**Hand-over after the visit to a toy and gadget chain**

The chain wants a small camera quadcopter that folds into a ball, for beginners who fly by phone. Its present drone comes back with snapped blades and will not fit a pocket or the gift box. It would take 100,000 a year.

**Size and mass**
- Open: no more than 200 mm across and 100 mm high.
- Folded: goes into the chain's 100 mm cube box.
- Ready to fly: 60 g. It carries nothing but its camera.

**Flying**
- One 3.7 V lithium cell, 14 W in hover, 0.09 hours of flight.
- Live picture on a phone 25 m away, with no separate transmitter.
- Used in dry rooms and still air.
- In a slow bump against a wall, the frame must touch before the blades.
- The pilot must be able to see which end is the front.

**Handling**
- Folds and opens by hand, without tools. The arms stay where they were set when it is put down hard, as in a 10 cm drop.
- The cell must plug into the chain's own USB charging lead: two poles, 2.0 mm pitch, keyed.
- The chain's repair bench must be able to change a worn motor without soldering.

**Standards**
- EN 71-1 and EN 62115. The chain's test house wants the cell reachable only with a tool, and nothing loose left over when it is open.

**Cost**
- 8 euros ex works, without the box. Shelf price is 35 euros.

**Who makes it**
- We are an ordinary toy-electronics maker: assembly lines, a toolroom, plastics moulding, board assembly, pad printing and painting. Within a day's drive are suppliers of stampings, turned and headed parts, springs, wire forms, die castings, rubber, foam, foil forming, extrusions, cells, motors and radio modules.

**Design reasoning**

**1. What 60 g asks of four rotors**

- Hover takes 60 g / 4 = 15 gf, or 0.15 N, from each rotor.
- For climbing and correcting I want well over that: 0.26 N each at full throttle. Four give 1.04 N against 0.59 N of weight, a ratio of 1.8.
- Each rotor sits 40.3 mm from its hinge, so thrust turns the arm up with 0.26 N × 40.3 mm = 10.5 mN m.
- The drop is harder. An arm with motor and propeller is about 7.8 g, and falling 10 cm gives it 7.7 mJ.

**2. Folding down round a neck**

- Arms that swing flat would leave two 56.4 mm rings side by side: 113 mm, too long for the 100 mm box. Arms that fold down put one ring on each side of a ball.
- The body is therefore a hub on top, a pod below and a neck 16.8 mm across between them. Folded, the propeller hubs come to about 15 mm from the centre line, beside the neck. A body as wide as the 53.8 mm pod all the way up would block them.
- Ring, web and beam are cut from one spherical skin of 48 mm outer radius, which becomes the outside of the ball.
- Open, it measures 2 × (61.9 + 28.2) = 180 mm across opposite rings.

**3. Letting the blades cross**

- In the ball, neighbouring blades cross 17.5 mm from their centres. Parked square to the arm, they would collide.
- Parked at 74 degrees, one passes 17.5 / tan 74° = 5 mm above centre and the other 5 mm below. With blades about 7 mm wide, some 2 mm remain.
- Two ticks on each ring show the angle. The user turns the blades by hand, because a parking mechanism would add mass and cost.

**4. Rotor and motor**

- The propeller is 55 mm. One of 40 mm would need 55 / 40, or 37% more ideal hover power, from the same cell.
- Brushless motors last longer, but each needs a three-phase driver. A brushed coreless motor, 7 × 20 mm, needs one MOSFET. The 8 euro aim decides for brushed.
- The propeller presses straight on the 1 mm shaft, with no gears.
- I estimate 0.73 mN m in hover against 0.75 rated, and 1.2 at the driver's limit of 1.7 A.
- Shafts point down, so thrust pushes each can up against a seat in its cup. Six ribs grip it and leave air round it.
- Two propeller hands cancel the torque. One or two raised dots on blades and top cover tell them apart.

**5. A hinge that stays put**

- A friction joint could hold 15 mN m with about 15 N of clamping at 4 mm radius. It gives no felt position, though, and slackens as the plastic creeps.
- I use a pair of face cams inside the barrel, pressed by a coil spring under the hinge pin's head.
- The spring gives about 10 N at rest and 14 N over the teeth. On 38 degree flanks at 2.2 mm radius that is 10 × 2.2 × tan 38° = 17 mN m before friction. The arm's weight gives at most 3 mN m.
- Knocking an open arm out takes 12 N × 0.82 mm = 9.8 mJ before friction, against the drop's 7.7 mJ and up to 3 mN m × 0.46 rad = 1.4 mJ that the arm's weight adds on the way: 9.1 mJ together.
- The open notch lies 6 degrees past the stop, so the spring keeps the arm against a shoulder on the top cover and it does not rattle.

**6. Ring as bumper**

- The ring lies above the blades, about 3 mm at its outer end and more toward its sides, and stands about 0.8 mm outside their tips where a wall would touch. A full cage would protect fingers too, but it adds mass and would not close into the ball.
- Blades are open to fingers from below, from the side and through the rings from above. Bars below them would strike the pod in the fold, and rims round them would strike each other. Before release, the blades' edges, 0.5 mm thick, and their tips must be made so thick and round that a dummy finger held in them at full speed isn't cut. How thick that is, and what it costs in thrust and in the fold's 2 mm, must be worked out and tried. The box warns to keep hands, hair and eyes away.

**7. Cell, leads and electronics**

- I estimate 3.6 A in hover and 4 × 1.7 + 0.4 = 7.2 A at full throttle. A 350 mAh, 25C cell can give 8.75 A; the plug carries 9 A and the fuse is 8 A.
- The cell measures 32 × 20 × 7.5 mm and lies across the pod. Its plug has the two poles and 2.0 mm pitch of the chain's lead, and its leads let it be drawn out of the bay.
- The flight board lies level in the hub, where the motor leads arrive. The camera and Wi-Fi module sit in the pod. Dry use allows open slots for cooling.
- Motor leads of 0.65 mm run behind a snap-on cover under the beam, round the hinge, and in a free 15 mm bight to keyed plugs.
- Thin leads are coiled in the neck, so the pod can open by 30 mm.
- Lights are green in front and red behind.

**8. A door that needs a tool**

- The door hooks in at the front, snaps at the rear and is locked by an M1.6 screw. The screw's 1.1 mm waist lies in a 1.35 mm hole that its thread cannot fall through, so it stays with the door.
- The door itself would come away once unhooked. A braided nylon cord of 0.4 mm ties it to the lower shell, with one knot above the bay's roof and one in the groove under the door.
- The cord is about 29 mm long and lies beside the cell. Some 12 mm reach the bay's edge; the other 17 mm let the door hang beside the bay while the cell comes out.

**Making, at 100,000 a year**

- Hub, top cover, both shells, door, arms, wire covers, bezel, switch cap: injection-moulded ABS, walls mostly about 1 mm, with draft. Arms need a slide at each barrel end; the hub needs four for the pin holes.
- Propellers: moulded PP, which bends in a bump.
- Lenses: moulded PS, coloured.
- Cams: moulded PA6 against acetal, greased.
- Hinge pins: bolt steel, cold headed with rolled thread, hardened. At 400,000 a year this beats turning.
- Springs coiled; foam die cut; FR4 boards assembled in house.
- Bought: motors, cell, plugs, switch, camera, Wi-Fi module, nuts, screws, insert, cord.

**Assembly**

1. Pass each motor's plug through its cup and press in the can. Lay the leads, snap on the wire cover, insert the cams.
2. Drop four nuts into the hub. Lower in each arm, then add spring and pin; screwing in the pin loads the spring.
3. Screw down the flight board and plug in the motors.
4. Fit the top cover with eight screws from below.
5. Fix the upper shell to the neck with two screws.
6. Thread the cord through the door and the bay's roof and knot both ends. Load the lower shell with lights, camera and Wi-Fi module. Hold it 30 mm below, plug in, close with five screws.
7. Join the battery plugs outside the bay, stow them and the cell, close and lock the door.
8. Press on the propellers by their dots.

**Service:** the door gives the cell. For a motor, the door is opened, and the pod with its door, upper shell, top cover and hinge pin come off in reverse order.

**Check against the brief**

Two changes that I ask for before release are not in the model yet: it still has the blades' thin edges and tips and the full 34 g of arms, hub, neck and pod.

- Open size: met, 180 mm across of 200 allowed, and 85 mm high of 100.
- Folded in the 100 mm cube: met, about 87 mm across and 85 mm high.
- 60 g: missed. I add up about 69 g: arms 16, motors 14, hub, neck and pod 18, cell 10, the rest 11. Full thrust is then 1.5 times the weight, and less on a nearly empty cell. Before release, arms, hub, neck and pod, 34 g together, must lose these 9 g, and where their walls can spare it must be worked out; if they can't, the chain must be asked whether it takes a heavier drone.
- 14 W in hover: to be tested; 3.6 A × 3.7 V = 13.3 W.
- 0.09 hours: to be tested; 0.35 Ah / 3.6 A = 0.097 hours, using the whole charge.
- Picture at 25 m: to be tested. No transmitter: met.
- Frame before blades: met in level flight, by about 0.8 mm. If the drone leaned away from the wall by more than about 8 degrees, the blades would touch first: the ring is 6 mm above them there, and 0.8 / 6 is 8 degrees. The controller must therefore still be programmed to limit the lean to 4 degrees, enough for slow flight in still air; the ring then leads by 0.8 − 6 × tan 4° = 0.4 mm, which is little and must be tested against a wall.
- Front visible: met, by light colour.
- Folding without tools: met. Over the teeth an arm takes 14 × 2.2 × tan 38° = 24 mN m before friction, or 24 / 69 = 0.35 N at the ring's end.
- Arms stay set in a 10 cm drop: to be tested. Open arms should hold, with 9.8 mJ before friction against 9.1, which is close; if they don't, the detent springs must be stiffer. The folded ball lands on the tips of its rings, about 4 mm below the feet, and I have not worked out that case. Before release I must find how far the floor's push there turns the arms against their cams, and whether the rings bear it.
- Charging lead: met in poles and pitch; the fit of its key and its polarity are to be tested.
- Motor change without soldering: met, but sixteen screws and a hinge pin must be undone.
- Cell only with a tool: met. Nothing loose: met; the screw stays in the door, and the door on its cord, whose knots must still be pull-tested. Blades that don't cut a finger: missed, until the edges and tips asked for in section 6 are found. The rest of both standards: to be tested.
- 8 euros: not costed; every part and the assembly time must be priced before the chain gets an offer. Brushed motors, moulded parts and headed pins serve it.

**Trade-offs I accept**

- Hover runs the motors almost at rated torque, so brushes will wear. How many flights they last is still open and needs an endurance run.
- A blade left along its arm hits the pod and stops the fold. Whether it then bends or snaps must be tried; if it snaps, its root must be made stronger.
- A harder drop will knock an arm out of its detent.

design.py (build123d, millimetres) builds the pieces and their assembly, and ends with product, the parts list, where each made piece names the folder of its shop programs. Its other words: bodies: what moves as one, the first standing still; joins: how the copies of a body hold; joints: a tree, each at 0 in the pose drawn; holds_by: the pair that keeps a setting, or hand, or load; lifted: off the floor for this move; stops: copies that meet at the end of a range; followers: pushed along until they touch; springs: their two ends; cables: drawn only; order: each copy with the way it comes from, and how far; show: about six seconds of the product at work; in_place: wound, tied or threaded where it sits; yearly: how many are made in a year; spec: the ratings, loads, sizes and flows of such a product; turn: leaves its place by turning; drives: what moves each axis; tools: tool points with their payload; balances: it walks, flies, swims or balances. Part 1 of 3:

FILE: design.py
"""Ball-folding camera quadcopter: four ring-guarded arms on detented hinges, a hub, a neck and a camera pod."""
import functools
import math

from build123d import *


# ---- Layout. Heights count from the floor; an arm's x runs outward from the neck's axis, its y along the hinge.
ARM_TURN = 45  # from the camera's line to the arms
ARMS = {"front right": -ARM_TURN, "rear right": ARM_TURN, "rear left": 180 - ARM_TURN, "front left": 180 + ARM_TURN}
HINGE_X, HINGE_Z = 21.4, 64.9
FOLD, FOLD_STOP = 88, 91.9  # the detent holds the ball; pushed further, a ring rests on two of the pod's feet
ROTOR_X, PARKED = 61.7, 74  # set by hand to the ticks on their rings, the blades pass over one another in the ball
WALL, DRAFT, SEAM = 1.0, 1.0, 0.15
DOT_D, DOT_H, DOT_PITCH = 1.2, 0.25, 2  # one dot on clockwise propellers and beside their arms, two on the others

# ---- Tapping screws 1.4 x 4
SCREW_D, SCREW_L, SCREW_HEAD, SCREW_HEAD_H = 1.4, 4, 2.7, 1.16
PILOT, CLEAR, COUNTERBORE, BOSS = 1.1, 1.6, 3.0, 3.2

# ---- The pod hangs on two tapping screws 1.7 x 7, which bear 5 N m together
NECK_SCREW_D, NECK_SCREW_L, NECK_SCREW_HEAD, NECK_SCREW_HEAD_H = 1.7, 7, 3.2, 1.41
NECK_SCREW, NECK_PILOT, NECK_CLEAR, NECK_BOSS, NECK_PLATE = 5.5, 1.35, 1.9, 3.8, 1.6

# ---- The door snaps shut and is locked by a captive screw M1.6 x 6, whose waist lies in a hole narrower than its thread
DOOR_SCREW_D, DOOR_SCREW_L, DOOR_SCREW_PITCH, DOOR_SCREW_HEAD, DOOR_SCREW_HEAD_H = 1.6, 6, 0.35, 3.2, 1.3
DOOR_SCREW_WAIST, DOOR_SCREW_THREAD_L, DOOR_SCREW_HOLE = 1.1, 2.5, 1.35
INSERT_HOLE, INSERT_L, INSERT_Z = 2.6, 3, 6.4  # the hole for a heat-set insert M1.6, whose knurls stand over that size

# ---- Arm: ring, web and beam are cut from one spherical skin
SKIN_CENTRE, SKIN_R, SKIN, SKIN_EDGE = (51.2, 0, 36.9), 46.5, 1.5, 0.5
RING_X, RING_R, RING_ARC, OPENING_X, OPENING_R = 61.9, 28.2, 124, 63.1, 23.6
WEB_EDGE = [(19.8, 5.9), (25, 7.6), (32, 11.9), (39, 17.7)]
OPENING_EDGE = [(51.3, 20.3), (44.3, 14.3), (41.2, 8.2), (43, 4.5), (48.5, 3.2), (53, 4), (57.5, 5.5)]
WEB_SLOT_X, WEB_SLOT_L, WEB_SLOT_W, WEB_SLOT_Y, WEB_SLOT_EDGE = 33.1, 8, 1.3, (3.9, 6.1), 0.25
RING_RIB_W, RING_RIB_H = 0.6, 0.25
TICK_R, TICK_L, TICK_W = 26, 2.8, 0.8  # parking ticks on top of the ring
BEAM_CENTRE, BEAM_R, BEAM_FOOT = (50, 53), 28, 2.5  # the arc and half width of the beam's underside
BEAM_ROWS = [(26, 3.0), (31, 3.0), (36, 3.0), (41, 3.0), (46, 2.9), (51, 3.2), (56, 4.6), (61, 5.7)]  # x, half width at the skin
STRIP_FROM, STRIP_TO, STRIP_W, STRIP_T = 27, 55.2, 3.5, 1.0
CHANNEL_W, STRIP_TONGUE, STRIP_PLAY = 2.9, (1.6, 1.9, 1.1), 0.15  # lead channel, and the wire cover's tongue over the sill
LATCH_T, LATCH_W, LATCH_Y, LATCH_BARB, LATCH_TOP = 1.0, 1.2, -0.75, 0.45, 78.8  # its snap at the root, beside the leads
LEDGE_X, LEDGE_L, LEDGE_Z = 28.4, 1.3, 77.5
CUP_Z, CUP_R, CUP_TOP_X, CUP_TOP_R, CUP_BORE = 68.6, 4.9, 62.6, 6.3, 4.1
CUP_RIBS, CUP_RIB_W, CUP_FIT, CUP_LEAD = 6, 0.75, 0.07, 3  # straight ribs, tight on a warm can too; only the wall between them has draft
CUP_ROOF_Z, CUP_ROOF_R, CUP_ROOF_EDGE = 84.4, 5.2, 1.3  # over the motor's brush cap
SILL_Z, CUP_SLOT_FROM, CUP_SLOT_W = 81.3, 51, 2.3  # slot over the cup: it passes the plug, vents the motor, and takes a rod to push it out
BARREL_R, BARREL_L, SLEEVE_L, SLEEVE_FROM, SLEEVE_TO, SLEEVE_PLAY = 5, 10, 7.9, 218, 352, 0.05  # the wire cover ends in a sleeve under the barrel
ROOT_BACK, ROOT_FRONT, ROOT_WAIST_Z, ROOT_TOP_Z, ROOT_TOP_W = 19.6, 27.4, 70.3, 79, 12.6
LEAD_HOLE_X, LEAD_HOLE_D, SLEEVE_NOTCH_AT, SLEEVE_NOTCH_D = 18.5, 2.5, 240, 2.5
SLEEVE_T, SLEEVE_DRAFT = 1.08, 0.043  # at the parting, and what each face loses toward the ends
DRUM_R, TUBE_R, LEAD_WAY_Y = BARREL_R - SLEEVE_T - SLEEVE_PLAY, 2.65, -0.45  # the leads lie round the tube, beside the drum that holds the cams

# ---- Hinge: a shoulder screw is the pin, locked on a nut ISO 4032 M1.6, and its head presses a spring on a pair of greased face cams
PIN_D, PIN_THREAD, PIN_PITCH, PIN_THREAD_L, PIN_EDGE = 2, 1.6, 0.35, 1.9, 0.2
PIN_RELIEF_D, PIN_RELIEF = 1.15, 0.3  # lets the nut run up to the shoulder
NUT_Y, NUT_FLATS, NUT_H, NUT_PLAY = -6.15, 3.2, 1.3, 0.1
PIN_HEAD, PIN_HEAD_H, PIN_HEAD_Y, PIN_KEY, PIN_SOCKET, PIN_RECESS = 3.35, 2.8, 4, 1.5, 1.5, 4
CHEEK_BORE, SPRING_BORE, CAM_BORE = 3.45, 3.5, 2.1
CAM_POCKET, CAM_FLOOR_Y, FIXED_CAM_D, SLIDING_CAM_D, CAM_T = 6, -1.3, 5.95, 5.85, 0.85
CAM_TOOTH_R, CAM_LIFT, CAM_TIP, CAM_FLANK = (1.6, 2.85), 1.0, 6, 32.5  # degrees of tip and flank; the flank rises at 38 degrees
CAM_LEAD = 6  # the open notch lies so many degrees past the stop, so the spring presses the arm against it
CAM_KEY_AT, CAM_KEY_W, CAM_KEY_R, CAM_LUG_W, CAM_LUG_H, CAM_LUG_R, CAM_FIT = 18, 1.2, 3.55, 2, 0.85, (1.65, 2.75), 0.06
SPRING_D, SPRING_WIRE, SPRING_COILS, SPRING_FREE = 3.2, 0.5, 7, 8.5  # 10 N at rest and 14 N over the teeth: 15 to 30 mN m, 11 mJ

# ---- Propeller, and coreless motor 7 x 20
MOTOR_D, MOTOR_L, MOTOR_SHAFT, MOTOR_E, MOTOR_NOSE, MOTOR_WIRE, MOTOR_Z = 7, 20, 1.0, 5, 2.5, 0.65, 62.3
PROP_Z, PROP_HUB_D, PROP_BELOW, PROP_ABOVE, PROP_FIT = 59.6, 4.1, 2.6, 1.9, 0.04
BLADE_ROWS = [(1.2, 3.0), (3, 4.3), (7, 5.8), (12, 7.1), (17, 7.5), (22, 6.6), (25, 4.9), (26.7, 2.9), (27.5, 0.9)]  # radius, width
BLADE_PITCH, BLADE_STEEPEST, BLADE_CAMBER = 24, 24, 0.03  # the pitch that loads the motor to its driver's limit on a fresh cell
BLADE_T, BLADE_EDGE = 0.9, 0.5  # the edges are as thick as the melt needs
ROOT_RIB_L, ROOT_RIB_W, ROOT_RIB_H = 5.6, 0.8, 1.7
PROP_GATE_R, PROP_DIMPLE_D, PROP_DIMPLE = 1.65, 1.3, 0.4  # the gate lies in a dimple, clear of the motor's nose

# ---- Hub, built with the arms along its x and y
NECK_Z, NECK_R, FLARE_Z, FLARE_R, FLARE_OUT = 43, 8.4, 52, 8.6, 15.2
FLOOR_Z, FLOOR_T = 65.3, 1.0
DOME_R, DOME_TOP = 55, 74.6  # the sphere of the hub's rim
CROWN_R, CROWN_TOP, CROWN_BLEND = 20.5, 81.1, 5  # completes the ball of 85 mm
STOP_X, STOP_Z, STOP_H, STOP_W, STOP_RELIEF = WEB_EDGE[0][0], 73.2, 0.9, 10, 0.35  # shoulders on the top cover stop the open arms
STOP_FROM, STOP_FOOT_Z = 12.6, 69.7
HOOD = [(15.2, 76.2), (10.5, 77.7)]  # the shoulders are hollow, and the motor leads arch into them as the arms fold
BRACE_T, BRACE_FROM, BRACE_TOP = 1.5, 8.2, 69.8  # walls and ribs that tie the cheeks to the flare
SIDE_AT, SIDE_R, SIDE_LEAN = 20.5, 26, 11  # the hollow sides, at the floor's level
CHEEK = [(26.7, 68.5), (25.2, 61.6), (23.1, 59.8), (20.2, 59.8)]
CHEEK_HEEL, HUB_EDGE = 17.1, 0.35
CHEEK_BACK, CHEEK_GAP, CHEEK_WALL, CHEEK_DRAFT, CHEEK_LEAD, EAR_X = 16.1, 5.15, 6.45, 0.6, 0.6, 21.6
PIN_BOSS_X, PIN_BOSS_Z = (19.5, 20.2), 67.8  # back the cheeks round the pin's head and its nut
CHEEK_WINDOW, CHEEK_WINDOW_Z = [(20.3, 5.8), (22.8, 5.8), (22.8, 7.2), (20.3, 8.2)], 62.2
HUB_SCREW, HUB_SEAT_Z = (17.6, 8.2), 65.4
VENT_AT, VENT_L, VENT_W, VENT_PITCH = 16.9, 4.9, 1.0, 2.0
NOTCH_X, NOTCH_W = 12.9, 4.4
NECK_SLOT, NECK_SLOT_X, COLLAR_H = (7.4, 5.2), -1.4, 3  # the plugs pass this slot
GRIP_W, GRIP_TO = 1.4, 5.5  # its narrow end grips the battery leads and keys the neck
SPRUE_AT, SPRUE_D, SPRUE_ROOM = 6.5, 1.6, 0.6  # a pocket in the pod's neck takes the stub of the hub's sprue

# ---- Flight board and its switch (slide switch 8.5 x 3.7)
BOARD_Z, BOARD_T, BOARD_FLAT, BOARD_TIP, BOARD_SCREW = 68.2, 0.8, 13.2, 15.5, 11
LEAD_HOLE, CELL_HOLE, SWITCH_HOLE = 0.6, 1.1, 0.9
CELL_PADS = [(7, 1.3), (7, -1.3)]
LINK_PADS = [(-7.6, 1.5), (-7.6, 0), (-7.6, -1.5), (-6.1, -1.5)]
LAMP_PADS = [(-6.1, 1.5), (-6.1, 0)]
BARO_AT, BARO_FOAM, BARO_FOAM_Z = (0, -13.3), (4, 4, 2), 71.35
RELIEF = (2.8, 5.4, 1.3)
SWITCH, LEVER, LEVER_TRAVEL, SWITCH_PITCH = (8.5, 3.7, 3.5), (2, 1.5, 4), 2, 2.5
CAP_FLANGE, CAP_FLANGE_Z, CAP_KNOB, CAP_TOP, CAP_PLAY, CAP_FIT, CAP_GRIP = (9, 5), 77.2, (3, 2.4), 80.9, 0.25, 0.04, 2.6
CAP_SEAT_Z = CAP_FLANGE_Z + WALL + CAP_PLAY
MOTOR_SOCKET_X, MOTOR_SOCKET, MOTOR_PLUG, MOTOR_POLES = 6.8, (4.5, 4.2, 1.4), (3.8, 3.2, 1.1), 1.2  # Molex Pico-EZmate, two poles, plugged from above
MOTOR_PLUG_Z = 0.45

# ---- Pod
POD_R, POD_SEAM_Z = 26.9, 9.1
FIELD_Z, FIELD_R, BELLY_R, BELLY_Z = 0.3, 15.4, 16, 1.45
GROOVE_R, GROOVE_Z, GROOVE_OUT = (16, 16.4), 1.85, 17.4  # rings the raised field
SHOULDER_R, SHOULDER_Z, WAIST_R = 14, 17.3, 8.8
FOOT_AT, FOOT_D, FOOT_MOUTH, FOOT_BLEND, POST_D = 23, 4.9, 3.7, 0.8, 4.9
FRONT_SCREW = (5, -19.5)
POD_SCREWS = [(FOOT_AT, 0), (0, FOOT_AT), (-FOOT_AT, 0), FRONT_SCREW, (-FRONT_SCREW[0], FRONT_SCREW[1])]
LIP_R, LIP_T, LIP_H, LIP_ARC = 24.8, 1.05, 0.8, 40
DOOR, DOOR_CORNER, TONGUE_W, TONGUE_R = (40.2, 22), 1.2, 10.8, 16.2
LOOP_W, LOOP_GAP, LOOP_TOP, LOOP_LEAN, LOOP_CATCH = 9, 2.2, 6.2, 9, 0.4  # the latch: its outer leg is wider than the tab and catches on the shell's floor
TAB_W, TAB_END, TAB_RIDGE, DOOR_SCREW_Y, DOOR_SEAT_Z, DOOR_WELL = 7.2, 19.4, (1.0, 1.0), 15.9, 2.8, 3.6
HOOK_W, HOOK_L, DOOR_RIB_Y, DOOR_RIB_L = 4.4, 1.2, 5.15, 16
CATCH_Y, CATCH_Z, HOOK_Z = DOOR[1] / 2 + LOOP_GAP + SEAM, FIELD_Z + WALL + 0.1, GROOVE_Z + WALL + SEAM
GRILLE_W = 0.9
GRILLE = [  # slots from end to end; these stand twice, turned about the centre
    (4.3, 1.5, 8, 4), (8.3, 2.4, 9, 2.4), (5.6, 0.6, 9, 0.5), (4.5, -1.4, 9, -1.4), (4.8, -3, 6.3, -4), (8, -3, 9, -3.6), (4.4, 3.8, 4.8, 4),
    (11.2, 4.3, 11.7, 4.3), (11.2, 2.3, 12.2, 2.3), (11.2, 0.4, 12.3, 0.4), (11.2, -1.4, 12.3, -1.4), (11.3, -3.1, 11.9, -3.4),
    (5.3, 6.8, 8.4, 9), (8, 6.3, 9, 7.1), (-6.2, 6.3, -9, 8.3), (-7.4, 9, -7.6, 9.6)]
GRILLE_ENDS = [
    (0.4, -12.8, 0.6, -12.1), (-1.6, -12.7, -0.5, -8.7), (2.4, -12.6, 0.3, -6.2), (-3.5, -12.4, -1.8, -6.3), (4.3, -12, 2.3, -6.3),
    (-4.9, -10.5, -3.8, -6.3), (5.6, -10, 4.5, -7.4), (-2.7, 6.4, -3.6, 9.4), (-0.7, 6.4, -1.6, 9.4), (1.4, 6.4, 2.6, 9.4),
    (3.4, 6.3, 4.6, 9.3), (-4.9, 7.3, -5.6, 9.3), (0.2, 8.6, 0.6, 9.4)]
GRILLE_DOTS = [(2.8, 4), (-3, 4), (-2.9, -3.9), (2.8, -3.9), (9, -6.2), (-9, 6.1), (6.3, 9.5)]

# ---- Battery bay, cell 752030 and its 2.0 mm plug
BAY, BAY_WALL, BAY_OUT, BAY_ROOF_Z, BAY_ROOF_T = (38.8, 21), 1.1, (42, 23.8), 12, 1.0
CELL, CELL_X, CELL_Y, CELL_Z, CELL_HEAD, CELL_WIRE, CELL_POLES = (32, 20, 7.5), -3, -0.25, 3.1, 3.5, 1.6, 2  # its leads are AWG 22 in silicone, 26 long
CELL_PAD, CELL_PAD_Y, TAPE, PAD_CORNER = (16, 10, 2), -3, (18, 10, 1), 0.8  # the pad is squeezed by 30 % and leaves room to swell
SOCKET, PLUG_NOSE, PLUG_GRIP, PLUG_RIBS = (6, 6.2, 4), (4, 5, 2.8), 5, 3  # the plug's ribbed grip stands out of the socket
PLUG_AT, PLUG_FIT, NEST_LIP, NEST_PLAY = (4, 6.8, 12.9), 0.04, 1.0, 0.2  # mated, they lie in a nest above the cell, and come out with it
CELL_STOP, CELL_STOP_Y, CELL_STOP_Z = (1.1, 4), -3.5, 7  # a post from the roof keeps the cell off its leads
TROUGH_FROM, TROUGH_END, BAY_VENT_X, BAY_VENT = -10, (12, -1), -15, (7, 19)  # the roof is open along their leads, and for cooling
CORD_D, CORD_HOLE, CORD_ROOF, CORD_DOOR = 0.4, 0.7, (15, -9.4), (15.5, 7)  # ties the door to the bay's roof; its lower knot lies in the door's groove

# ---- Lights, camera and Wi-Fi module
LENS_L, LENS_H, LENS_PROUD, LENS_BACK, LENS_EAR = 16.4, 4.4, 0.2, 24.9, (19, 2.2, 0.85)
LENS_RIBS, LENS_RIB_PITCH, LENS_RIB_DEPTH = 13, 1.1, 0.2
LED_BOARD, LED_BOARD_X, LED_POST_Y, LED_POST_D, LED_PIN_D, LED_PAD, LED_Y = (14.2, 4.8), 22.6, 5.9, 2, 1.2, (1.5, 1.2), 3.5
LAMP_SOCKET, LAMP_PLUG, LAMP_PLUG_OUT, LAMP_POLES = (7, 4.2, 4), (4, 3, 2.8), 2, 1.25  # Molex PicoBlade, two poles, wire to wire
LAMP_SOCKET_AT = (-5, BAY[1] / 2 + BAY_WALL + LAMP_SOCKET[1] / 2 + 0.05, 11.6)
BEZEL, BEZEL_BACK, BEZEL_RIM, BEZEL_PROUD, BEZEL_DEPTH, BEZEL_EAR = (8.8, 6.8), 24.1, 0.6, 0.3, 1.6, (10.8, 2, 1.1)
CAMERA, CAMERA_D, CAMERA_NOSE = (6, 2.6, 6), 4.9, 26.1
MODULE, MODULE_Y, LINK_AT = (22, 16, 0.8), -6, (0, -0.5)
LINK_HEADER, LINK_PLUG, LINK_NOSE, LINK_MATED = (6, 2.9, 4.25), (5, 2.8, 5), 1.9, 6.3  # JST SH, four poles, top entry
MODULE_Z = BAY_ROOF_Z + BAY_ROOF_T + TAPE[2]
LINK_Z = MODULE_Z + MODULE[2] + LINK_MATED - LINK_PLUG[2]

UP, DOWN = (Align.CENTER, Align.CENTER, Align.MIN), (Align.CENTER, Align.CENTER, Align.MAX)
OUTWARD, INWARD = (Align.MIN, Align.CENTER, Align.CENTER), (Align.MAX, Align.CENTER, Align.CENTER)


def tan(angle):
    return math.tan(math.radians(angle))


def polar(radius, angle):
    return radius * math.cos(math.radians(angle)), radius * math.sin(math.radians(angle))


def level(z):
    return Plane.XY.offset(z)


def across(y):
    """Sketch plane (x, z) at y; it extrudes toward -y."""
    return Plane.XZ.offset(-y)


def ball(centre, radius):
    return Solid.make_sphere(radius, Plane(origin=centre, x_dir=(0, 0, -1), z_dir=(0, 1, 0)))


def post(at, d, z0, z1, draft=DRAFT):
    """A round post or hole, d across at z0, that narrows toward z1."""
    return Solid.make_cone(d / 2, d / 2 - abs(z1 - z0) * tan(draft), abs(z1 - z0), Plane(origin=(*at, z0), z_dir=(0, 0, z1 - z0)))


def pad(at, size, z0, z1, draft=DRAFT, corner=0):
    """A rectangular rib or pocket, of that size at z0, that narrows toward z1."""
    with BuildPart() as block:
        for z, less in ((z0, 0), (z1, abs(z1 - z0) * tan(draft))):
            with BuildSketch(level(z)), Locations(at):
                if corner:
                    RectangleRounded(size[0] - 2 * less, size[1] - 2 * less, corner - less)
                else:
                    Rectangle(size[0] - 2 * less, size[1] - 2 * less)
        loft(ruled=True)
    return block.part


def dots(count):
    """Raised marks in a row along x, on z = 0."""
    with BuildPart() as marks:
        with GridLocations(DOT_PITCH, 0, count, 1):
            add(post((0, 0), DOT_D + 0.4, -DOT_H, DOT_H, 35))
    return marks.part


def pin_along(d0, d1, y0, y1):
    """A round pin or hole on the hinge's axis, d0 across at y0 and d1 at y1."""
    start = Plane(origin=(HINGE_X, y0, HINGE_Z), x_dir=(0, 0, 1), z_dir=(0, y1 - y0, 0))
    return Solid.make_cylinder(d0 / 2, abs(y1 - y0), start) if d0 == d1 else Solid.make_cone(d0 / 2, d1 / 2, abs(y1 - y0), start)


def fan(start, end, reach=2 * BARREL_R):
    """Corners of a sector about the hinge's axis, in (x, z); angles count from outward to upward."""
    return [(HINGE_X, HINGE_Z), *[(HINGE_X + x, HINGE_Z + z) for x, z in (polar(reach, a) for a in (start, (start + end) / 2, end))]]


def four(shape, start=0):
    return [shape.rotate(Axis.Z, start + 90 * k) for k in range(4)]


def both(shape):
    return [shape, shape.mirror(Plane.XZ)]


# ======================================================================== arm
def skin_z(x, out=0.0):
    return SKIN_CENTRE[2] + math.sqrt((SKIN_R + out) ** 2 - (x - SKIN_CENTRE[0]) ** 2)


def beam_z(x, out=0.0):
    return BEAM_CENTRE[1] + math.sqrt((BEAM_R + out) ** 2 - (x - BEAM_CENTRE[0]) ** 2)


def under_beam(out, width):
    return Solid.make_cylinder(BEAM_R + out, width, Plane(origin=(BEAM_CENTRE[0], -width / 2, BEAM_CENTRE[1]), x_dir=(0, 0, -1), z_dir=(0, 1, 0)))


def arm_skin():
    """Ring, web and the top of beam and cup, with the three ribs under the ring."""
    with BuildSketch(level(HINGE_Z - 10)) as plan:
        with BuildLine():
            ring = CenterArc((RING_X, 0), RING_R, 0, RING_ARC)
            Spline(*WEB_EDGE, ring @ 1, tangents=((1, 0.2), -(ring % 1)))
            Polyline((RING_X + RING_R, 0), (WEB_EDGE[0][0], 0), WEB_EDGE[0])
        make_face()
        with BuildLine():
            CenterArc((OPENING_X, 0), OPENING_R, 0, 90)
            Spline((OPENING_X, OPENING_R), *OPENING_EDGE, (CUP_TOP_X, CUP_TOP_R), tangents=((-1, 0), (1, 0)))
            CenterArc((CUP_TOP_X, 0), CUP_TOP_R, 0, 90)
            Line((CUP_TOP_X + CUP_TOP_R, 0), (OPENING_X + OPENING_R, 0))
        make_face(mode=Mode.SUBTRACT)
        with Locations(*[(WEB_SLOT_X, y) for y in WEB_SLOT_Y]):
            SlotOverall(WEB_SLOT_L, WEB_SLOT_W, mode=Mode.SUBTRACT)
        mirror(about=Plane.XZ)
    with BuildPart() as hollow:
        add(ball(SKIN_CENTRE, SKIN_R))
        with BuildSketch(level(HINGE_Z - 10)), Locations((RING_X, 0)), PolarLocations(RING_R - 2, 3, -90, 270):
            Rectangle(8, RING_RIB_W)
        extrude(amount=30, mode=Mode.SUBTRACT)
        add(ball(SKIN_CENTRE, SKIN_R - RING_RIB_H))
    with BuildPart() as skin:
        extrude(plan.sketch, amount=35, dir=(0, 0, 1))
        add(ball(SKIN_CENTRE, SKIN_R + SKIN), mode=Mode.INTERSECT)
        fillet(skin.faces().filter_by(GeomType.SPHERE).edges().filter_by(lambda edge: edge.length > 2 * WEB_SLOT_L or edge.center().X > CUP_TOP_X), SKIN_EDGE)
        add(hollow.part, mode=Mode.SUBTRACT)
        under = skin.faces().filter_by(GeomType.SPHERE).sort_by(SortBy.AREA)[-2:].sort_by(Axis.Z)[0]
        chamfer([edge for wire in under.inner_wires() if wire.length < 3 * WEB_SLOT_L for edge in wire.edges()], WEB_SLOT_EDGE)
    return skin.part


def spring_core():
    """What is hollow in the barrel from its +y end: the spring's bore, and an arc that evens the wall."""
    with BuildPart() as core:
        for y, less in ((BARREL_L / 2, 0), (LEAD_WAY_Y, 0.06)):
            with BuildSketch(across(y)):
                with Locations((HINGE_X, HINGE_Z)):
                    Circle(BARREL_R - WALL - less)
                    Circle(TUBE_R + less, mode=Mode.SUBTRACT)
                Polygon(*[(x, z + 2 * less) for x, z in fan(45, 195)], align=None, mode=Mode.INTERSECT)
        loft(ruled=True)
        add(pin_along(SPRING_BORE, SPRING_BORE - 0.12, BARREL_L / 2, CAM_FLOOR_Y))
    return core.part


def cam_core():
    """The pocket for the cams in the barrel's -y end, with two keyways."""
    with BuildPart() as core:
        add(pin_along(CAM_POCKET + 0.07, CAM_POCKET, -BARREL_L / 2, CAM_FLOOR_Y))
        for y, more in ((-BARREL_L / 2, 0.07), (CAM_FLOOR_Y, 0)):
            with BuildSketch(across(y)), Locations((HINGE_X, HINGE_Z)):
                Rectangle(2 * CAM_KEY_R + 0.3 + more, CAM_KEY_W + CAM_FIT + more, rotation=CAM_KEY_AT)
        loft(ruled=True)
    return core.part


def root_face(z):
    return HINGE_X + BARREL_R + (ROOT_FRONT - HINGE_X - BARREL_R) * (z - HINGE_Z) / (ROOT_TOP_Z - HINGE_Z)


def lead_way():
    """Open from below, so that the leads are laid in: the seat of the wire cover's sleeve and leg, and the way round the tube."""
    low, top, back = HINGE_Z - BARREL_R - 1, beam_z(STRIP_FROM, STRIP_T), root_face(HINGE_Z) - WALL - SLEEVE_PLAY
    with BuildPart() as way:
        add(pad((HINGE_X, 0), (3 * BARREL_R, SLEEVE_L + 2 * SLEEVE_PLAY + 0.13), low, HINGE_Z, 0.6))
        with BuildSketch(across(BARREL_L)):
            Polygon(*fan(SLEEVE_FROM - 0.5, SLEEVE_TO + 0.5, 4 * BARREL_R), align=None)
        extrude(amount=2 * BARREL_L, mode=Mode.INTERSECT)
        add(pad(((HINGE_X + STRIP_FROM + 1) / 2, 0), (STRIP_FROM + 1 - HINGE_X, STRIP_W + 0.3), low, top, 0.6))
        add(pin_along(2 * TUBE_R, 2 * TUBE_R, BARREL_L, -BARREL_L), mode=Mode.SUBTRACT)
    with BuildPart() as drum:
        add(pin_along(2 * DRUM_R, 2 * DRUM_R, BARREL_L, -BARREL_L))
        with Locations((HINGE_X, 0, HINGE_Z)):
            Box(back - HINGE_X, 2 * BARREL_L, BARREL_L, align=(Align.MIN, Align.CENTER, Align.MIN))
        add(pad((HINGE_X, LEAD_WAY_Y - BARREL_L / 2), (3 * BARREL_R, BARREL_L), HINGE_Z + BARREL_R + 2, low, 0.6), mode=Mode.INTERSECT)
        add(pad((HINGE_X, 0), (2 * TUBE_R, BARREL_L), HINGE_Z + BARREL_R + 2, HINGE_Z, 0))
    return way.part - drum.part


def root_pocket():
    """Cores the root from above and opens the channel into the barrel."""
    x0, x1, top = ROOT_BACK + 1.8 * WALL, HINGE_X + BARREL_R - 0.6, ROOT_TOP_Z + 2
    with BuildPart() as pocket:
        add(pad(((x0 + x1) / 2, 0), (x1 - x0 + 0.4, BARREL_L - 2 * WALL), top, HINGE_Z + BARREL_R))
        add(pad((STRIP_FROM - 1, 0), (2.8, CHANNEL_W + 0.3), top, HINGE_Z + BARREL_R))
    return pocket.part


def cup_slot():
    return pad(((CUP_SLOT_FROM + ROTOR_X) / 2, 0), (ROTOR_X - CUP_SLOT_FROM, CUP_SLOT_W + 0.15), skin_z(ROTOR_X, SKIN) + 2, SILL_Z, corner=0.6)


def latch_window():
    """Opens the skin over the wire cover's snap, down to the ledge that it catches on."""
    with BuildPart() as window:
        with BuildSketch(across(CHANNEL_W / 2 - 0.05)):
            Polygon((STRIP_FROM, LEDGE_Z - 1.5 * WALL), (LEDGE_X, LEDGE_Z - 1.5 * WALL), (LEDGE_X, LEDGE_Z), (LEDGE_X + LEDGE_L, LEDGE_Z),
                    (LEDGE_X + LEDGE_L + 0.1, ROOT_TOP_Z + 2), (STRIP_FROM, ROOT_TOP_Z + 2), align=None)
        extrude(amount=CHANNEL_W - 0.1)
    return window.part


@functools.cache
def make_arm():
    with BuildPart() as channel:
        add(pad(((STRIP_FROM + STRIP_TO) / 2, 0), (STRIP_TO - STRIP_FROM, CHANNEL_W + 0.3), HINGE_Z, skin_z(SKIN_CENTRE[0]) + 1, 0.6))
        add(ball(SKIN_CENTRE, SKIN_R + 0.2), mode=Mode.INTERSECT)
        with Locations((LEDGE_X, 0, LEDGE_Z - WALL)):  # the ledge bridges the channel
            Box(LEDGE_L + WALL, BARREL_L, BARREL_L, align=(Align.MIN, Align.CENTER, Align.MIN), mode=Mode.SUBTRACT)
    with BuildPart() as roof:
        add(post((ROTOR_X, 0), 2 * CUP_ROOF_R, CUP_ROOF_Z - 3.2, CUP_ROOF_Z))
        fillet(roof.edges().sort_by(Axis.Z)[-1], CUP_ROOF_EDGE)
        add(ball(SKIN_CENTRE, SKIN_R + SKIN / 2), mode=Mode.SUBTRACT)
    with BuildPart() as rebate:
        add(under_beam(STRIP_T, STRIP_W + 0.1))
        add(pad(((STRIP_FROM + STRIP_TO) / 2, 0), (STRIP_TO - STRIP_FROM, BARREL_L), HINGE_Z, ROOT_TOP_Z + 10, 0.6), mode=Mode.INTERSECT)
    with BuildPart() as bore:  # the can is gripped by ribs and seats on their steps
        add(post((ROTOR_X, 0), 2 * CUP_BORE, CUP_Z, CUP_ROOF_Z - WALL, 0.6))
        rib = pad((CUP_BORE - 0.4, 0), (2.2, CUP_RIB_W + 0.16), skin_z(ROTOR_X) + 3, CUP_Z - 1, 0.6)
        with Locations((ROTOR_X, 0)), PolarLocations(0, CUP_RIBS, 180 / CUP_RIBS):
            add(rib, mode=Mode.SUBTRACT)
        with Locations((ROTOR_X, 0, CUP_Z)):
            Cylinder((MOTOR_D - CUP_FIT) / 2, MOTOR_Z + MOTOR_L - CUP_Z, align=UP)
            Cone(MOTOR_D / 2 + 0.3, (MOTOR_D - CUP_FIT) / 2, CUP_LEAD, align=UP)  # lead-in
    with BuildPart() as ticks:
        with BuildSketch(level(HINGE_Z)), Locations((ROTOR_X, 0)), PolarLocations(TICK_R, 2, PARKED):
            SlotOverall(TICK_L, TICK_W)
        extrude(amount=SKIN_R)
        add(ball(SKIN_CENTRE, SKIN_R + SKIN + DOT_H), mode=Mode.INTERSECT)
        add(ball(SKIN_CENTRE, SKIN_R + SKIN / 2), mode=Mode.SUBTRACT)
    with BuildPart() as arm:
        # beam
        for x, half in BEAM_ROWS:
            low, high = beam_z(x) - 0.4, skin_z(x, SKIN * 0.7)
            with BuildSketch(Plane.YZ.offset(x)):
                Polygon((-BEAM_FOOT, low), (BEAM_FOOT, low), (half, high), (-half, high), align=None)
        loft()
        add(under_beam(0, 2 * RING_R), mode=Mode.SUBTRACT)
        # motor cup
        for z, x, r in ((CUP_Z, ROTOR_X, CUP_R), (skin_z(ROTOR_X) + 2, CUP_TOP_X, CUP_TOP_R - 0.1)):
            with BuildSketch(level(z)), Locations((x, 0)):
                Circle(r)
        loft(ruled=True)
        # root, flaring into the web; its back is the stop of the open arm
        waist_front = root_face(ROOT_WAIST_Z)
        for z, x0, x1, width in ((ROOT_WAIST_Z, ROOT_BACK, waist_front, BARREL_L), (ROOT_TOP_Z, ROOT_BACK + 0.2, ROOT_FRONT, ROOT_TOP_W)):
            with BuildSketch(level(z)), Locations(((x0 + x1) / 2, 0)):
                Rectangle(x1 - x0, width)
        loft(ruled=True)
        add(ball(SKIN_CENTRE, SKIN_R + SKIN / 2), mode=Mode.INTERSECT)
        with BuildSketch(across(BARREL_L / 2)):
            with Locations((HINGE_X, HINGE_Z)):
                Circle(BARREL_R)
            Polygon((ROOT_BACK, HINGE_Z), (HINGE_X + BARREL_R, HINGE_Z), (waist_front, ROOT_WAIST_Z), (ROOT_BACK, ROOT_WAIST_Z), align=None)
        extrude(amount=BARREL_L)
        add(arm_skin())
        add(roof.part)
        add(ticks.part)
        for room in (channel.part, rebate.part, bore.part, cup_slot(), root_pocket(), latch_window(), lead_way(), spring_core(), cam_core()):
            add(room, mode=Mode.SUBTRACT)
    return arm.part


def lead_hole():
    """Open toward the sleeve's end, so that the sleeve goes on over the leads."""
    low, high = HINGE_Z - BARREL_R - 1, HINGE_Z - 1
    return post((LEAD_HOLE_X, 0), LEAD_HOLE_D, low, high) + pad((LEAD_HOLE_X - 1, 0), (2, LEAD_HOLE_D - 0.3), low, high)


@functools.cache
def make_wire_cover():
    start, end, catch = STRIP_FROM + STRIP_PLAY, STRIP_TO - 2 * STRIP_PLAY, LEDGE_Z + STRIP_PLAY
    knee, width = beam_z(root_face(HINGE_Z + BARREL_R), STRIP_T), STRIP_W - 0.1
    with BuildPart() as sleeve:
        with BuildSketch(level(HINGE_Z)), Locations((HINGE_X, 0)):
            inner, outer = BARREL_R - SLEEVE_T + SLEEVE_DRAFT, BARREL_R - SLEEVE_DRAFT
            Polygon((BARREL_R - SLEEVE_T, LATCH_Y), (inner, -SLEEVE_L / 2), (outer, -SLEEVE_L / 2), (BARREL_R, LATCH_Y), (outer, SLEEVE_L / 2), (inner, SLEEVE_L / 2), align=None)
        revolve(axis=Axis((HINGE_X, 0, HINGE_Z), (0, 1, 0)), revolution_arc=180)
        with BuildSketch(across(BARREL_L / 2)):
            Polygon(*fan(SLEEVE_FROM, SLEEVE_TO, 4 * BARREL_R), align=None)
        extrude(amount=BARREL_L, mode=Mode.INTERSECT)
        add(lead_hole(), mode=Mode.SUBTRACT)
        x, z = polar(1, SLEEVE_NOTCH_AT)
        with BuildSketch(Plane((HINGE_X, SLEEVE_L / 2, HINGE_Z), x_dir=(0, 1, 0), z_dir=(x, 0, z))):
            SlotCenterPoint((0, -SLEEVE_NOTCH_D / 2), (0, 0), SLEEVE_NOTCH_D)
        extrude(amount=2 * BARREL_R, mode=Mode.SUBTRACT)
    with BuildPart() as cover:
        add(under_beam(STRIP_T, width))
        with BuildSketch(across(BARREL_L / 2)):
            Polygon((root_face(HINGE_Z), HINGE_Z), (end, HINGE_Z), (end, ROOT_TOP_Z + 5), (root_face(ROOT_TOP_Z + 5), ROOT_TOP_Z + 5), align=None)
        extrude(amount=BARREL_L, mode=Mode.INTERSECT)
        with Locations((end + STRIP_TONGUE[0] / 2 - 0.6, 0, SILL_Z + STRIP_PLAY)):  # tongue
            Box(STRIP_TONGUE[0] + 1.2, *STRIP_TONGUE[1:], align=UP)
        with BuildSketch(across(LATCH_Y + LATCH_W / 2)):  # snap
            Polygon((start, HINGE_Z), (start + LATCH_T, HINGE_Z), (start + LATCH_T, catch), (LEDGE_X + LATCH_BARB, catch),
                    (LEDGE_X + LATCH_BARB, catch + 0.25), (start + LATCH_T, LATCH_TOP), (start, LATCH_TOP), align=None)
        extrude(amount=LATCH_W)
        add(under_beam(0, BARREL_L), mode=Mode.SUBTRACT)
        with BuildSketch(across(width / 2)):  # leg, down the face of the root
            with Locations((HINGE_X, HINGE_Z)):
                Circle(BARREL_R)
                Circle(BARREL_R - WALL, mode=Mode.SUBTRACT)
            Polygon(*fan(SLEEVE_TO, 360), align=None, mode=Mode.INTERSECT)
            Polygon(*[(root_face(z) - inset, z) for z, inset in ((HINGE_Z, WALL), (HINGE_Z, 0), (knee, 0), (knee - WALL, WALL))], align=None)
        extrude(amount=width)
        add(sleeve.part)
    return cover.part


FIXED_CAM_Y = (FIXED_CAM_D / 2) * tan(CHEEK_DRAFT) - CHEEK_GAP
CAM_RAISED = CAM_LIFT * CAM_LEAD / CAM_FLANK
SLIDING_CAM_Y = FIXED_CAM_Y + CAM_T + CAM_RAISED
SPRING_Y = SLIDING_CAM_Y + CAM_LIFT + CAM_T
SPRING_FITTED = round(PIN_HEAD_Y - SPRING_Y, 2)
PIN_L, PIN_BLANK = PIN_HEAD_Y - NUT_Y, PIN_THREAD - 0.65 * PIN_PITCH


def cam_tooth(inner, outer):
    """A ridge along x with helical flanks, standing on z = 0."""
    with BuildPart() as tooth:
        for step in range(5):
            half = CAM_TIP / 2 + CAM_FLANK * (1 - step / 4)
            with BuildSketch(level(CAM_LIFT * step / 4)):
                Polygon(polar(inner / 2, -half), polar(2 * outer, -half), polar(2 * outer, half), polar(inner / 2, half), align=None)
        loft()
        with BuildSketch():
            Circle(outer)
            Circle(inner, mode=Mode.SUBTRACT)
        extrude(amount=CAM_LIFT, mode=Mode.INTERSECT)
    return tooth.part


def make_fixed_cam():  # its lug drops into a slot in the cheek
    with BuildPart() as cam:
        Cylinder(FIXED_CAM_D / 2, CAM_T, align=UP)
        with Locations((0, 0, CAM_T)), PolarLocations(0, 2, (FOLD - CAM_LEAD) / 2 - CAM_KEY_AT):
            add(cam_tooth(*CAM_TOOTH_R))
        with Locations((0, -CAM_LUG_R[0], 0)):
            Box(CAM_LUG_W, CAM_LUG_R[1] - CAM_LUG_R[0], CAM_LUG_H, align=(Align.CENTER, Align.MAX, Align.MAX))
        split(bisect_by=across(-CAM_LUG_R[1]), keep=Keep.BOTTOM)  # a flat for the gate
        Hole(CAM_BORE / 2)
    return cam.part


def make_sliding_cam():  # one pair of notches holds the arm open, the other folded
    with BuildPart() as cam:
        with BuildSketch():
            Circle(SLIDING_CAM_D / 2)
            Rectangle(2 * CAM_KEY_R, CAM_KEY_W)
        extrude(amount=CAM_LIFT + CAM_T)
        notch = cam_tooth(CAM_BORE / 4, SLIDING_CAM_D / 2 + 0.02)
        for side in (1, -1):
            with PolarLocations(0, 2, side * (FOLD + CAM_LEAD) / 2):
                add(notch, mode=Mode.SUBTRACT)
        Hole(CAM_BORE / 2)
    return cam.part


def pin_profile(rolled):
    """The hinge pin as (radius, z), with its thread and relief rolled or as the blank for them."""
    tip, end = -PIN_L - PIN_THREAD_L, -PIN_L - PIN_RELIEF
    thread = [(PIN_THREAD / 2, tip + PIN_EDGE), (PIN_THREAD / 2, end), (PIN_RELIEF_D / 2, end), (PIN_RELIEF_D / 2, -PIN_L)]
    blank = [(PIN_BLANK / 2, tip + PIN_EDGE / 2), (PIN_BLANK / 2, -PIN_L)]
    return [(0, tip), (PIN_BLANK / 2 - PIN_EDGE / 2, tip), *(thread if rolled else blank), (PIN_D / 2 - PIN_EDGE / 2, -PIN_L), (PIN_D / 2, PIN_EDGE - PIN_L), (PIN_D / 2, 0),
            (PIN_HEAD / 2 - PIN_EDGE / 2, 0), (PIN_HEAD / 2, PIN_EDGE), (PIN_HEAD / 2, PIN_HEAD_H - PIN_EDGE), (PIN_HEAD / 2 - PIN_EDGE, PIN_HEAD_H), (0, PIN_HEAD_H)]


def make_hinge_pin():  # its socket takes a 1.5 mm hexagon key
    with BuildPart() as pin:
        with BuildSketch(Plane.XZ):
            Polygon(*pin_profile(rolled=True), align=None)
        revolve(axis=Axis.Z)
        with BuildSketch(level(PIN_HEAD_H)):
            RegularPolygon(PIN_KEY / 2, 6, major_radius=False)
        extrude(amount=-PIN_SOCKET, mode=Mode.SUBTRACT)
    return pin.part


def make_hinge_nut():
    with BuildPart() as nut:
        with BuildSketch():
            RegularPolygon(NUT_FLATS / 2, 6, major_radius=False)
        extrude(amount=NUT_H)
        with BuildSketch(Plane.XZ):
            bore, flat = PIN_THREAD / 2, NUT_FLATS / 2
            Polygon((bore, 0), (flat - 0.05, 0), (flat + 0.3, 0.2), (flat + 0.3, NUT_H - 0.2), (flat - 0.05, NUT_H), (bore, NUT_H), align=None)
        revolve(axis=Axis.Z, mode=Mode.INTERSECT)
    return nut.part


def make_detent_spring():
    with BuildPart() as spring:
        Cylinder(SPRING_D / 2, SPRING_FITTED, align=UP)
        Cylinder(SPRING_D / 2 - SPRING_WIRE, SPRING_FITTED, align=UP, mode=Mode.SUBTRACT)
    return spring.part


# ======================================================================== rotor
def make_motor_can():
    with BuildPart() as can:
        Cylinder(MOTOR_D / 2, MOTOR_L, align=DOWN)
        fillet(can.edges().group_by(Axis.Z)[-1], 0.4)
        Cylinder(MOTOR_NOSE / 2, 0.5, align=UP)
        with Locations((0, 0, -MOTOR_L)):
            Cylinder(MOTOR_D / 2 - 0.5, 0.8, mode=Mode.SUBTRACT)  # the brush cap lies inside the rim
        with Locations((0, 0, 0.5)):
            Cylinder(MOTOR_SHAFT / 2 + 0.03, MOTOR_L - 1.5, align=DOWN, mode=Mode.SUBTRACT)
    return can.part


def make_motor_shaft():
    with BuildPart() as shaft:
        with Locations((0, 0, MOTOR_E)):
            Cylinder(MOTOR_SHAFT / 2, MOTOR_E + MOTOR_L - 3, align=DOWN)
        chamfer(shaft.edges().group_by(Axis.Z)[-1], 0.1)
    return shaft.part


def blade_line(radius, width, lift, crown):
    """Leading edge, crown and trailing edge of a clockwise blade, as (y, z)."""
    rise = width / 2 * min(BLADE_PITCH / (2 * math.pi * radius), tan(BLADE_STEEPEST))
    return (-width / 2, rise + lift), (0, BLADE_CAMBER * width + crown), (width / 2, -rise + lift)


@functools.cache
def plain_propeller():
    """Clockwise, without its marks."""
    with BuildPart() as blade:
        for radius, width in BLADE_ROWS:
            thick = min(BLADE_T, 0.7 + 0.04 * width)
            back, face = (blade_line(radius, width, side * BLADE_EDGE / 2, side * thick / 2) for side in (1, -1))
            with BuildSketch(Plane.YZ.offset(radius)):
                with BuildLine():
                    Spline(*back)
                    Line(back[2], face[2])
                    Spline(*face[::-1])
                    Line(face[0], back[0])
                make_face()
        loft()
        with BuildSketch(across(ROOT_RIB_W / 2)):  # rib under the root
            Polygon((PROP_HUB_D / 2 - 0.5, -ROOT_RIB_H), (ROOT_RIB_L, 0.2), (PROP_HUB_D / 2 - 0.5, 0.2), align=None)
        extrude(amount=ROOT_RIB_W)
    with BuildPart() as propeller:
        with BuildSketch(Plane.XZ) as hub:
            Polygon((0, -PROP_BELOW), (PROP_HUB_D / 2, -PROP_BELOW), (PROP_HUB_D / 2 + 0.05, 0), (PROP_HUB_D / 2, PROP_ABOVE), (0, PROP_ABOVE), align=None)
            fillet(hub.vertices().group_by(Axis.Y)[0].sort_by(Axis.X)[-1], 0.7)
        revolve(axis=Axis.Z)
        with PolarLocations(0, 2):
            add(blade.part)
        with Locations((0, 0, PROP_ABOVE)):
            CounterSinkHole((MOTOR_SHAFT - PROP_FIT) / 2, MOTOR_SHAFT / 2 + 0.3)
            with PolarLocations(PROP_GATE_R, 2, 90):
                Cylinder(PROP_DIMPLE_D / 2, PROP_DIMPLE, align=DOWN, mode=Mode.SUBTRACT)
    return propeller.part


def blade_dots(count, hand):
    """On top of both blades, so that they balance; hand: 1 clockwise, -1 anticlockwise."""
    radius, width = BLADE_ROWS[2]
    slope = min(math.degrees(math.atan(BLADE_PITCH / (2 * math.pi * radius))), BLADE_STEEPEST)
    return four(Pos(radius, 0, BLADE_CAMBER * width + BLADE_T / 2) * Rot(-hand * slope, 0, 0) * dots(count))[::2]


def make_propeller_cw():
    with BuildPart() as propeller:
        add(plain_propeller())
        add(blade_dots(1, 1))
    return propeller.part


def make_propeller_ccw():
    with BuildPart() as propeller:
        add(mirror(plain_propeller(), Plane.XZ, mode=Mode.PRIVATE))
        add(blade_dots(2, -1))
    return propeller.part


# ======================================================================== hub
def dome(inset=0.0):
    return ball((0, 0, DOME_TOP - DOME_R), DOME_R - inset)


@functools.cache
def crown(inset=0.0):
    """The top cover's outer face, or one that far inside it."""
    with BuildPart() as body:
        with BuildSketch(Plane.XZ) as profile:
            for top, radius in ((DOME_TOP, DOME_R), (CROWN_TOP, CROWN_R)):
                with Locations((0, top - radius)):
                    Circle(radius - inset)
            with Locations((0, FLOOR_Z)):
                Rectangle(DOME_R, CROWN_R, align=Align.MIN, mode=Mode.INTERSECT)
            fillet(profile.vertices().sort_by(Axis.Y)[-2], CROWN_BLEND + inset)
        revolve(axis=Axis.Z)
    return body.part.rotate(Axis.Z, 33)


def cap_recess(grow=0.0):
    """The hollow in the crown in which the switch's cap slides, in the hub's own turn."""
    with BuildPart() as recess:
        for z, lean in ((CAP_SEAT_Z + WALL - grow, 0), (CROWN_TOP + 1, 1)):
            with BuildSketch(level(z)):
                SlotOverall(CAP_FLANGE[0] + 2 * (grow + lean), CAP_FLANGE[1] + 2 * (grow + lean))
        loft(ruled=True)
    return recess.part.rotate(Axis.Z, -ARM_TURN)


def flare(inset, top):
    """Upper neck and its flare, that far inside the outer face, carried on to the height top."""
    with BuildPart() as body:
        with BuildSketch(Plane.XZ):
            with BuildLine():
                Polyline((FLARE_OUT, FLOOR_Z + inset), (FLARE_OUT, top), (0, top), (0, NECK_Z + inset), (NECK_R - inset, NECK_Z + inset), (FLARE_R - inset, FLARE_Z))
                EllipticalCenterArc((FLARE_OUT, FLARE_Z), FLARE_OUT - FLARE_R + inset, FLOOR_Z - FLARE_Z + inset, start_angle=90, arc_size=90)
            make_face()
        revolve(axis=Axis.Z)
    return body.part.rotate(Axis.Z, 20)


def sides(inset, lean):
    """The four cones that hollow the hub's sides."""
    low = FLOOR_Z - 8
    return four(post((SIDE_AT + SIDE_R, 0), 2 * (SIDE_R + inset + (FLOOR_Z - low) * tan(lean)), low, DOME_TOP + 2, lean), ARM_TURN)


def cheek_gap():
    low, high = CHEEK[-1][1] - 1, DOME_TOP + 2
    return pad((CHEEK_BACK + 8, 0), (16, 2 * (CHEEK_GAP + (high - HINGE_Z) * tan(CHEEK_DRAFT))), high, low, CHEEK_DRAFT)


def cheek_lead():
    """Chamfers on top of the cheeks, which guide the barrel in."""
    slope = math.degrees(math.asin(EAR_X / DOME_R))
    top = DOME_TOP - DOME_R + math.sqrt(DOME_R ** 2 - EAR_X ** 2 - CHEEK_GAP ** 2)
    with BuildPart() as wedge:
        with BuildSketch(Plane.YZ.offset(-2)):
            Polygon((-CHEEK_GAP, -CHEEK_LEAD - 0.2), (CHEEK_GAP, -CHEEK_LEAD - 0.2), (CHEEK_GAP + CHEEK_LEAD, 0.3), (-CHEEK_GAP - CHEEK_LEAD, 0.3), align=None)
        extrude(amount=9)
    return Pos(EAR_X, 0, top) * Rot(0, slope, 0) * wedge.part

def lug_slot():
    """Keeps the fixed cam from turning, and sets the arm's depth for the pin."""
    half, foot, mouth = (CAM_LUG_W + CAM_FIT) / 2, HINGE_Z + CAM_LUG_R[0] - 0.05, HINGE_Z + CAM_LUG_R[1] + 0.2
    with BuildPart() as slot:
        with BuildSketch(across(1 - CHEEK_GAP)), Locations((HINGE_X, 0)):
            Polygon((-half, foot), (half, foot), (half, mouth), (half + 2, mouth + 4), (-half - 2, mouth + 4), (-half, mouth), align=None)
        extrude(amount=1 - CHEEK_GAP - NUT_Y + NUT_H / 2)
    return slot.part


def nut_slot():
    """The hinge's nut drops in here, on to a floor that has its shape."""
    half, top = (NUT_FLATS + NUT_PLAY) / 2, DOME_TOP - HINGE_Z
    side = half * tan(30)
    with BuildPart() as slot:
        with BuildSketch(across(0)), Locations((HINGE_X, HINGE_Z)):
            Polygon((0, -2 * side), (half, -side), (half + top * tan(CHEEK_DRAFT), top), (-half - top * tan(CHEEK_DRAFT), top), (-half, -side), align=None)
        extrude(amount=2 * CHEEK_WALL)
        add(pad((HINGE_X, NUT_Y - (NUT_H + NUT_PLAY) / 2), (BARREL_L, NUT_H + NUT_PLAY - 0.04), HINGE_Z - 2 * side, DOME_TOP, -CHEEK_DRAFT), mode=Mode.INTERSECT)
    return slot.part


def pin_hole():
    """Recess and seat for the pin's head in one cheek, and the seat of its shank in the other."""
    seat, shank = PIN_HEAD_Y + PIN_HEAD_H, PIN_D + CHEEK_BORE - PIN_HEAD
    with BuildPart() as hole:
        add(pin_along(PIN_RECESS + 0.2, PIN_RECESS - 0.2, seat + 8, seat + 0.3))
        add(pin_along(PIN_RECESS - 0.2, CHEEK_BORE, seat + 0.3, seat))
        add(pin_along(CHEEK_BORE, CHEEK_BORE, seat, PIN_HEAD_Y))
        add(pin_along(CHEEK_BORE, shank + 2 * PIN_EDGE, PIN_HEAD_Y, -CHEEK_GAP))
        add(pin_along(shank + 2 * PIN_EDGE, shank, -CHEEK_GAP, -CHEEK_GAP - PIN_EDGE))
        add(pin_along(shank, shank, -CHEEK_GAP - PIN_EDGE, NUT_Y - NUT_H / 2))
        add(pin_along(PIN_THREAD + 0.2, PIN_THREAD + 0.2, NUT_Y - NUT_H / 2, NUT_Y - PIN_THREAD_L - 0.5))
    return hole.part


def hub_room(inset, low):
    """The room under the top cover, with an ear over each cheek."""
    with BuildPart() as room:
        add(pad((0, 0), (2 * (EAR_X - inset) + 0.3,) * 2, DOME_TOP + 1, low))
        add(sides(WALL + inset, 2), mode=Mode.SUBTRACT)
    return room.part


def neck_slot(grow, z0, z1, draft=0):
    with BuildPart() as slot:
        with BuildSketch(level(z0)):
            with Locations((NECK_SLOT_X, 0)):
                RectangleRounded(NECK_SLOT[0] + 2 * grow, NECK_SLOT[1] + 2 * grow, 1 + grow)
            with Locations((GRIP_TO / 2, 0)):
                SlotOverall(GRIP_TO + 2 * grow, GRIP_W + 2 * grow)
        extrude(amount=z1 - z0, taper=draft)
    return slot.part


@functools.cache
def make_hub():
    floor_top, neck_depth = FLOOR_Z + FLOOR_T, NECK_SCREW_L - NECK_PLATE + 0.6
    with BuildPart() as room:
        add(hub_room(0, floor_top))
        add(four(pad((CHEEK_BACK + 8.4, 0), (16, 2 * CHEEK_WALL), floor_top - 1, DOME_TOP + 2, CHEEK_DRAFT)), mode=Mode.SUBTRACT)
        for x, side in zip(PIN_BOSS_X, (1, -1)):
            add(four(pad((x + 2, side * (CHEEK_WALL + 1.5)), (4, 4.5), floor_top - 1, PIN_BOSS_Z)), mode=Mode.SUBTRACT)
        add(flare(FLOOR_T, floor_top + 1))
        braces = [pad((CHEEK_BACK - BRACE_T / 2 + 0.5, (NOTCH_W / 2 + CHEEK_WALL) / 2), (BRACE_T + 1, CHEEK_WALL - NOTCH_W / 2 - 0.1), FLOOR_Z - 1, BRACE_TOP, 0.6),
                  pad(((BRACE_FROM + CHEEK_BACK) / 2, CHEEK_WALL - BRACE_T / 2 - 0.1), (CHEEK_BACK - BRACE_FROM, BRACE_T), FLOOR_Z - 6, BOARD_Z - 0.3, 0.6)]
        for brace in (*both(braces[0]), *both(braces[1])):
            add(four(brace), mode=Mode.SUBTRACT)
        for k in range(4):  # posts for the flight board
            add(post((BOARD_SCREW, 0), BOSS + 0.4, FLOOR_Z - 6, BOARD_Z).rotate(Axis.Z, 90 * k - ARM_TURN), mode=Mode.SUBTRACT)
        for k in range(2):  # bosses for the neck's screws
            boss = pad((0, NECK_SCREW + 1.1), (NECK_BOSS + 0.1, NECK_BOSS + 2), NECK_Z, NECK_Z + neck_depth + WALL, corner=NECK_BOSS / 2)
            add(boss.rotate(Axis.Z, 180 * k - ARM_TURN), mode=Mode.SUBTRACT)
    with BuildPart() as rebate:  # the top cover lies on the cheek walls
        Box(2 * ROOT_BACK + 0.2, 2 * CHEEK_WALL + 1, DOME_TOP + 1, align=UP)
        Box(2 * CHEEK_WALL + 1, 2 * ROOT_BACK + 0.2, DOME_TOP + 1, align=UP)
        add(dome(WALL), mode=Mode.SUBTRACT)
        split(bisect_by=level(floor_top))
    with BuildPart() as windows:
        with BuildSketch(level(CHEEK_WINDOW_Z)):
            Polygon(*CHEEK_WINDOW, align=None)
        extrude(amount=-4)
        add(post(HUB_SCREW, COUNTERBORE + 0.25, HUB_SEAT_Z - 7, HUB_SEAT_Z))
        with Locations((*HUB_SCREW, HUB_SEAT_Z)):
            Cylinder(CLEAR / 2, floor_top - HUB_SEAT_Z + 0.02, align=UP)
    with BuildPart() as cheeks:
        with BuildSketch(across(CHEEK_BACK)):
            with BuildLine():
                Polyline((CHEEK_HEEL, FLOOR_Z), (0, FLOOR_Z), (0, DOME_TOP + 1), (CHEEK[0][0], DOME_TOP + 1), *CHEEK)
                RadiusArc(CHEEK[-1], (CHEEK_HEEL, FLOOR_Z), BARREL_R + 1.5)
            make_face()
        extrude(amount=2 * CHEEK_BACK)
        add(sides(0, SIDE_LEAN), mode=Mode.SUBTRACT)
        chamfer([edge for edge in cheeks.faces().filter_by(GeomType.CONE).edges() if edge.center().Z < FLOOR_Z + 3 and edge.center().X > CHEEK_HEEL], HUB_EDGE)
    with BuildPart() as hub:
        add(four(cheeks.part))
        add(dome(), mode=Mode.INTERSECT)
        add(flare(0, FLOOR_Z + 0.5))
        add(room.part, mode=Mode.SUBTRACT)
        add(rebate.part, mode=Mode.SUBTRACT)
        for cut in (cheek_gap(), cheek_lead(), lug_slot(), nut_slot(), pin_hole(), *both(windows.part)):
            add(four(cut), mode=Mode.SUBTRACT)
        with BuildSketch(level(FLOOR_Z - 4)):
            with PolarLocations(NOTCH_X + 2, 4):  # for the motor leads
                Rectangle(4, NOTCH_W)
            with PolarLocations(VENT_AT, 4, ARM_TURN), GridLocations(0, VENT_PITCH, 1, 3):
                SlotOverall(VENT_L, VENT_W)
        extrude(amount=4 + FLOOR_T + 0.02, mode=Mode.SUBTRACT)
        # the neck's floor is clocked by the pod's collar and takes two screws
        add(neck_slot(WALL, NECK_Z, NECK_Z + FLOOR_T + 0.02).rotate(Axis.Z, -ARM_TURN), mode=Mode.SUBTRACT)
        with Locations((0, 0, NECK_Z)), PolarLocations(NECK_SCREW, 2, 90 - ARM_TURN):
            Cylinder(NECK_PILOT / 2, neck_depth, align=UP, mode=Mode.SUBTRACT)
        with Locations((0, 0, BOARD_Z)), PolarLocations(BOARD_SCREW, 2, -ARM_TURN):
            Cylinder(PILOT / 2, SCREW_L - BOARD_T + 0.6, align=DOWN, mode=Mode.SUBTRACT)
    return hub.part


def hood_room(grow=0.0):
    """The hollow of a shoulder, where the motor leads arch."""
    wall = STOP_X - STOP_RELIEF - WALL + grow
    roof = [(wall, STOP_Z - 0.35 + grow), *[(x - 0.3, z - WALL + grow) for x, z in HOOD]]
    with BuildPart() as room:
        with BuildSketch(across(STOP_W)):
            Polygon((roof[-1][0], FLOOR_Z), (wall + 0.08, FLOOR_Z), *roof, align=None)
        extrude(amount=2 * STOP_W)
        add(pad((STOP_X, 0), (2 * STOP_X, STOP_W - 2 * (WALL - grow)), FLOOR_Z, CROWN_TOP, 0.6), mode=Mode.INTERSECT)
    return room.part
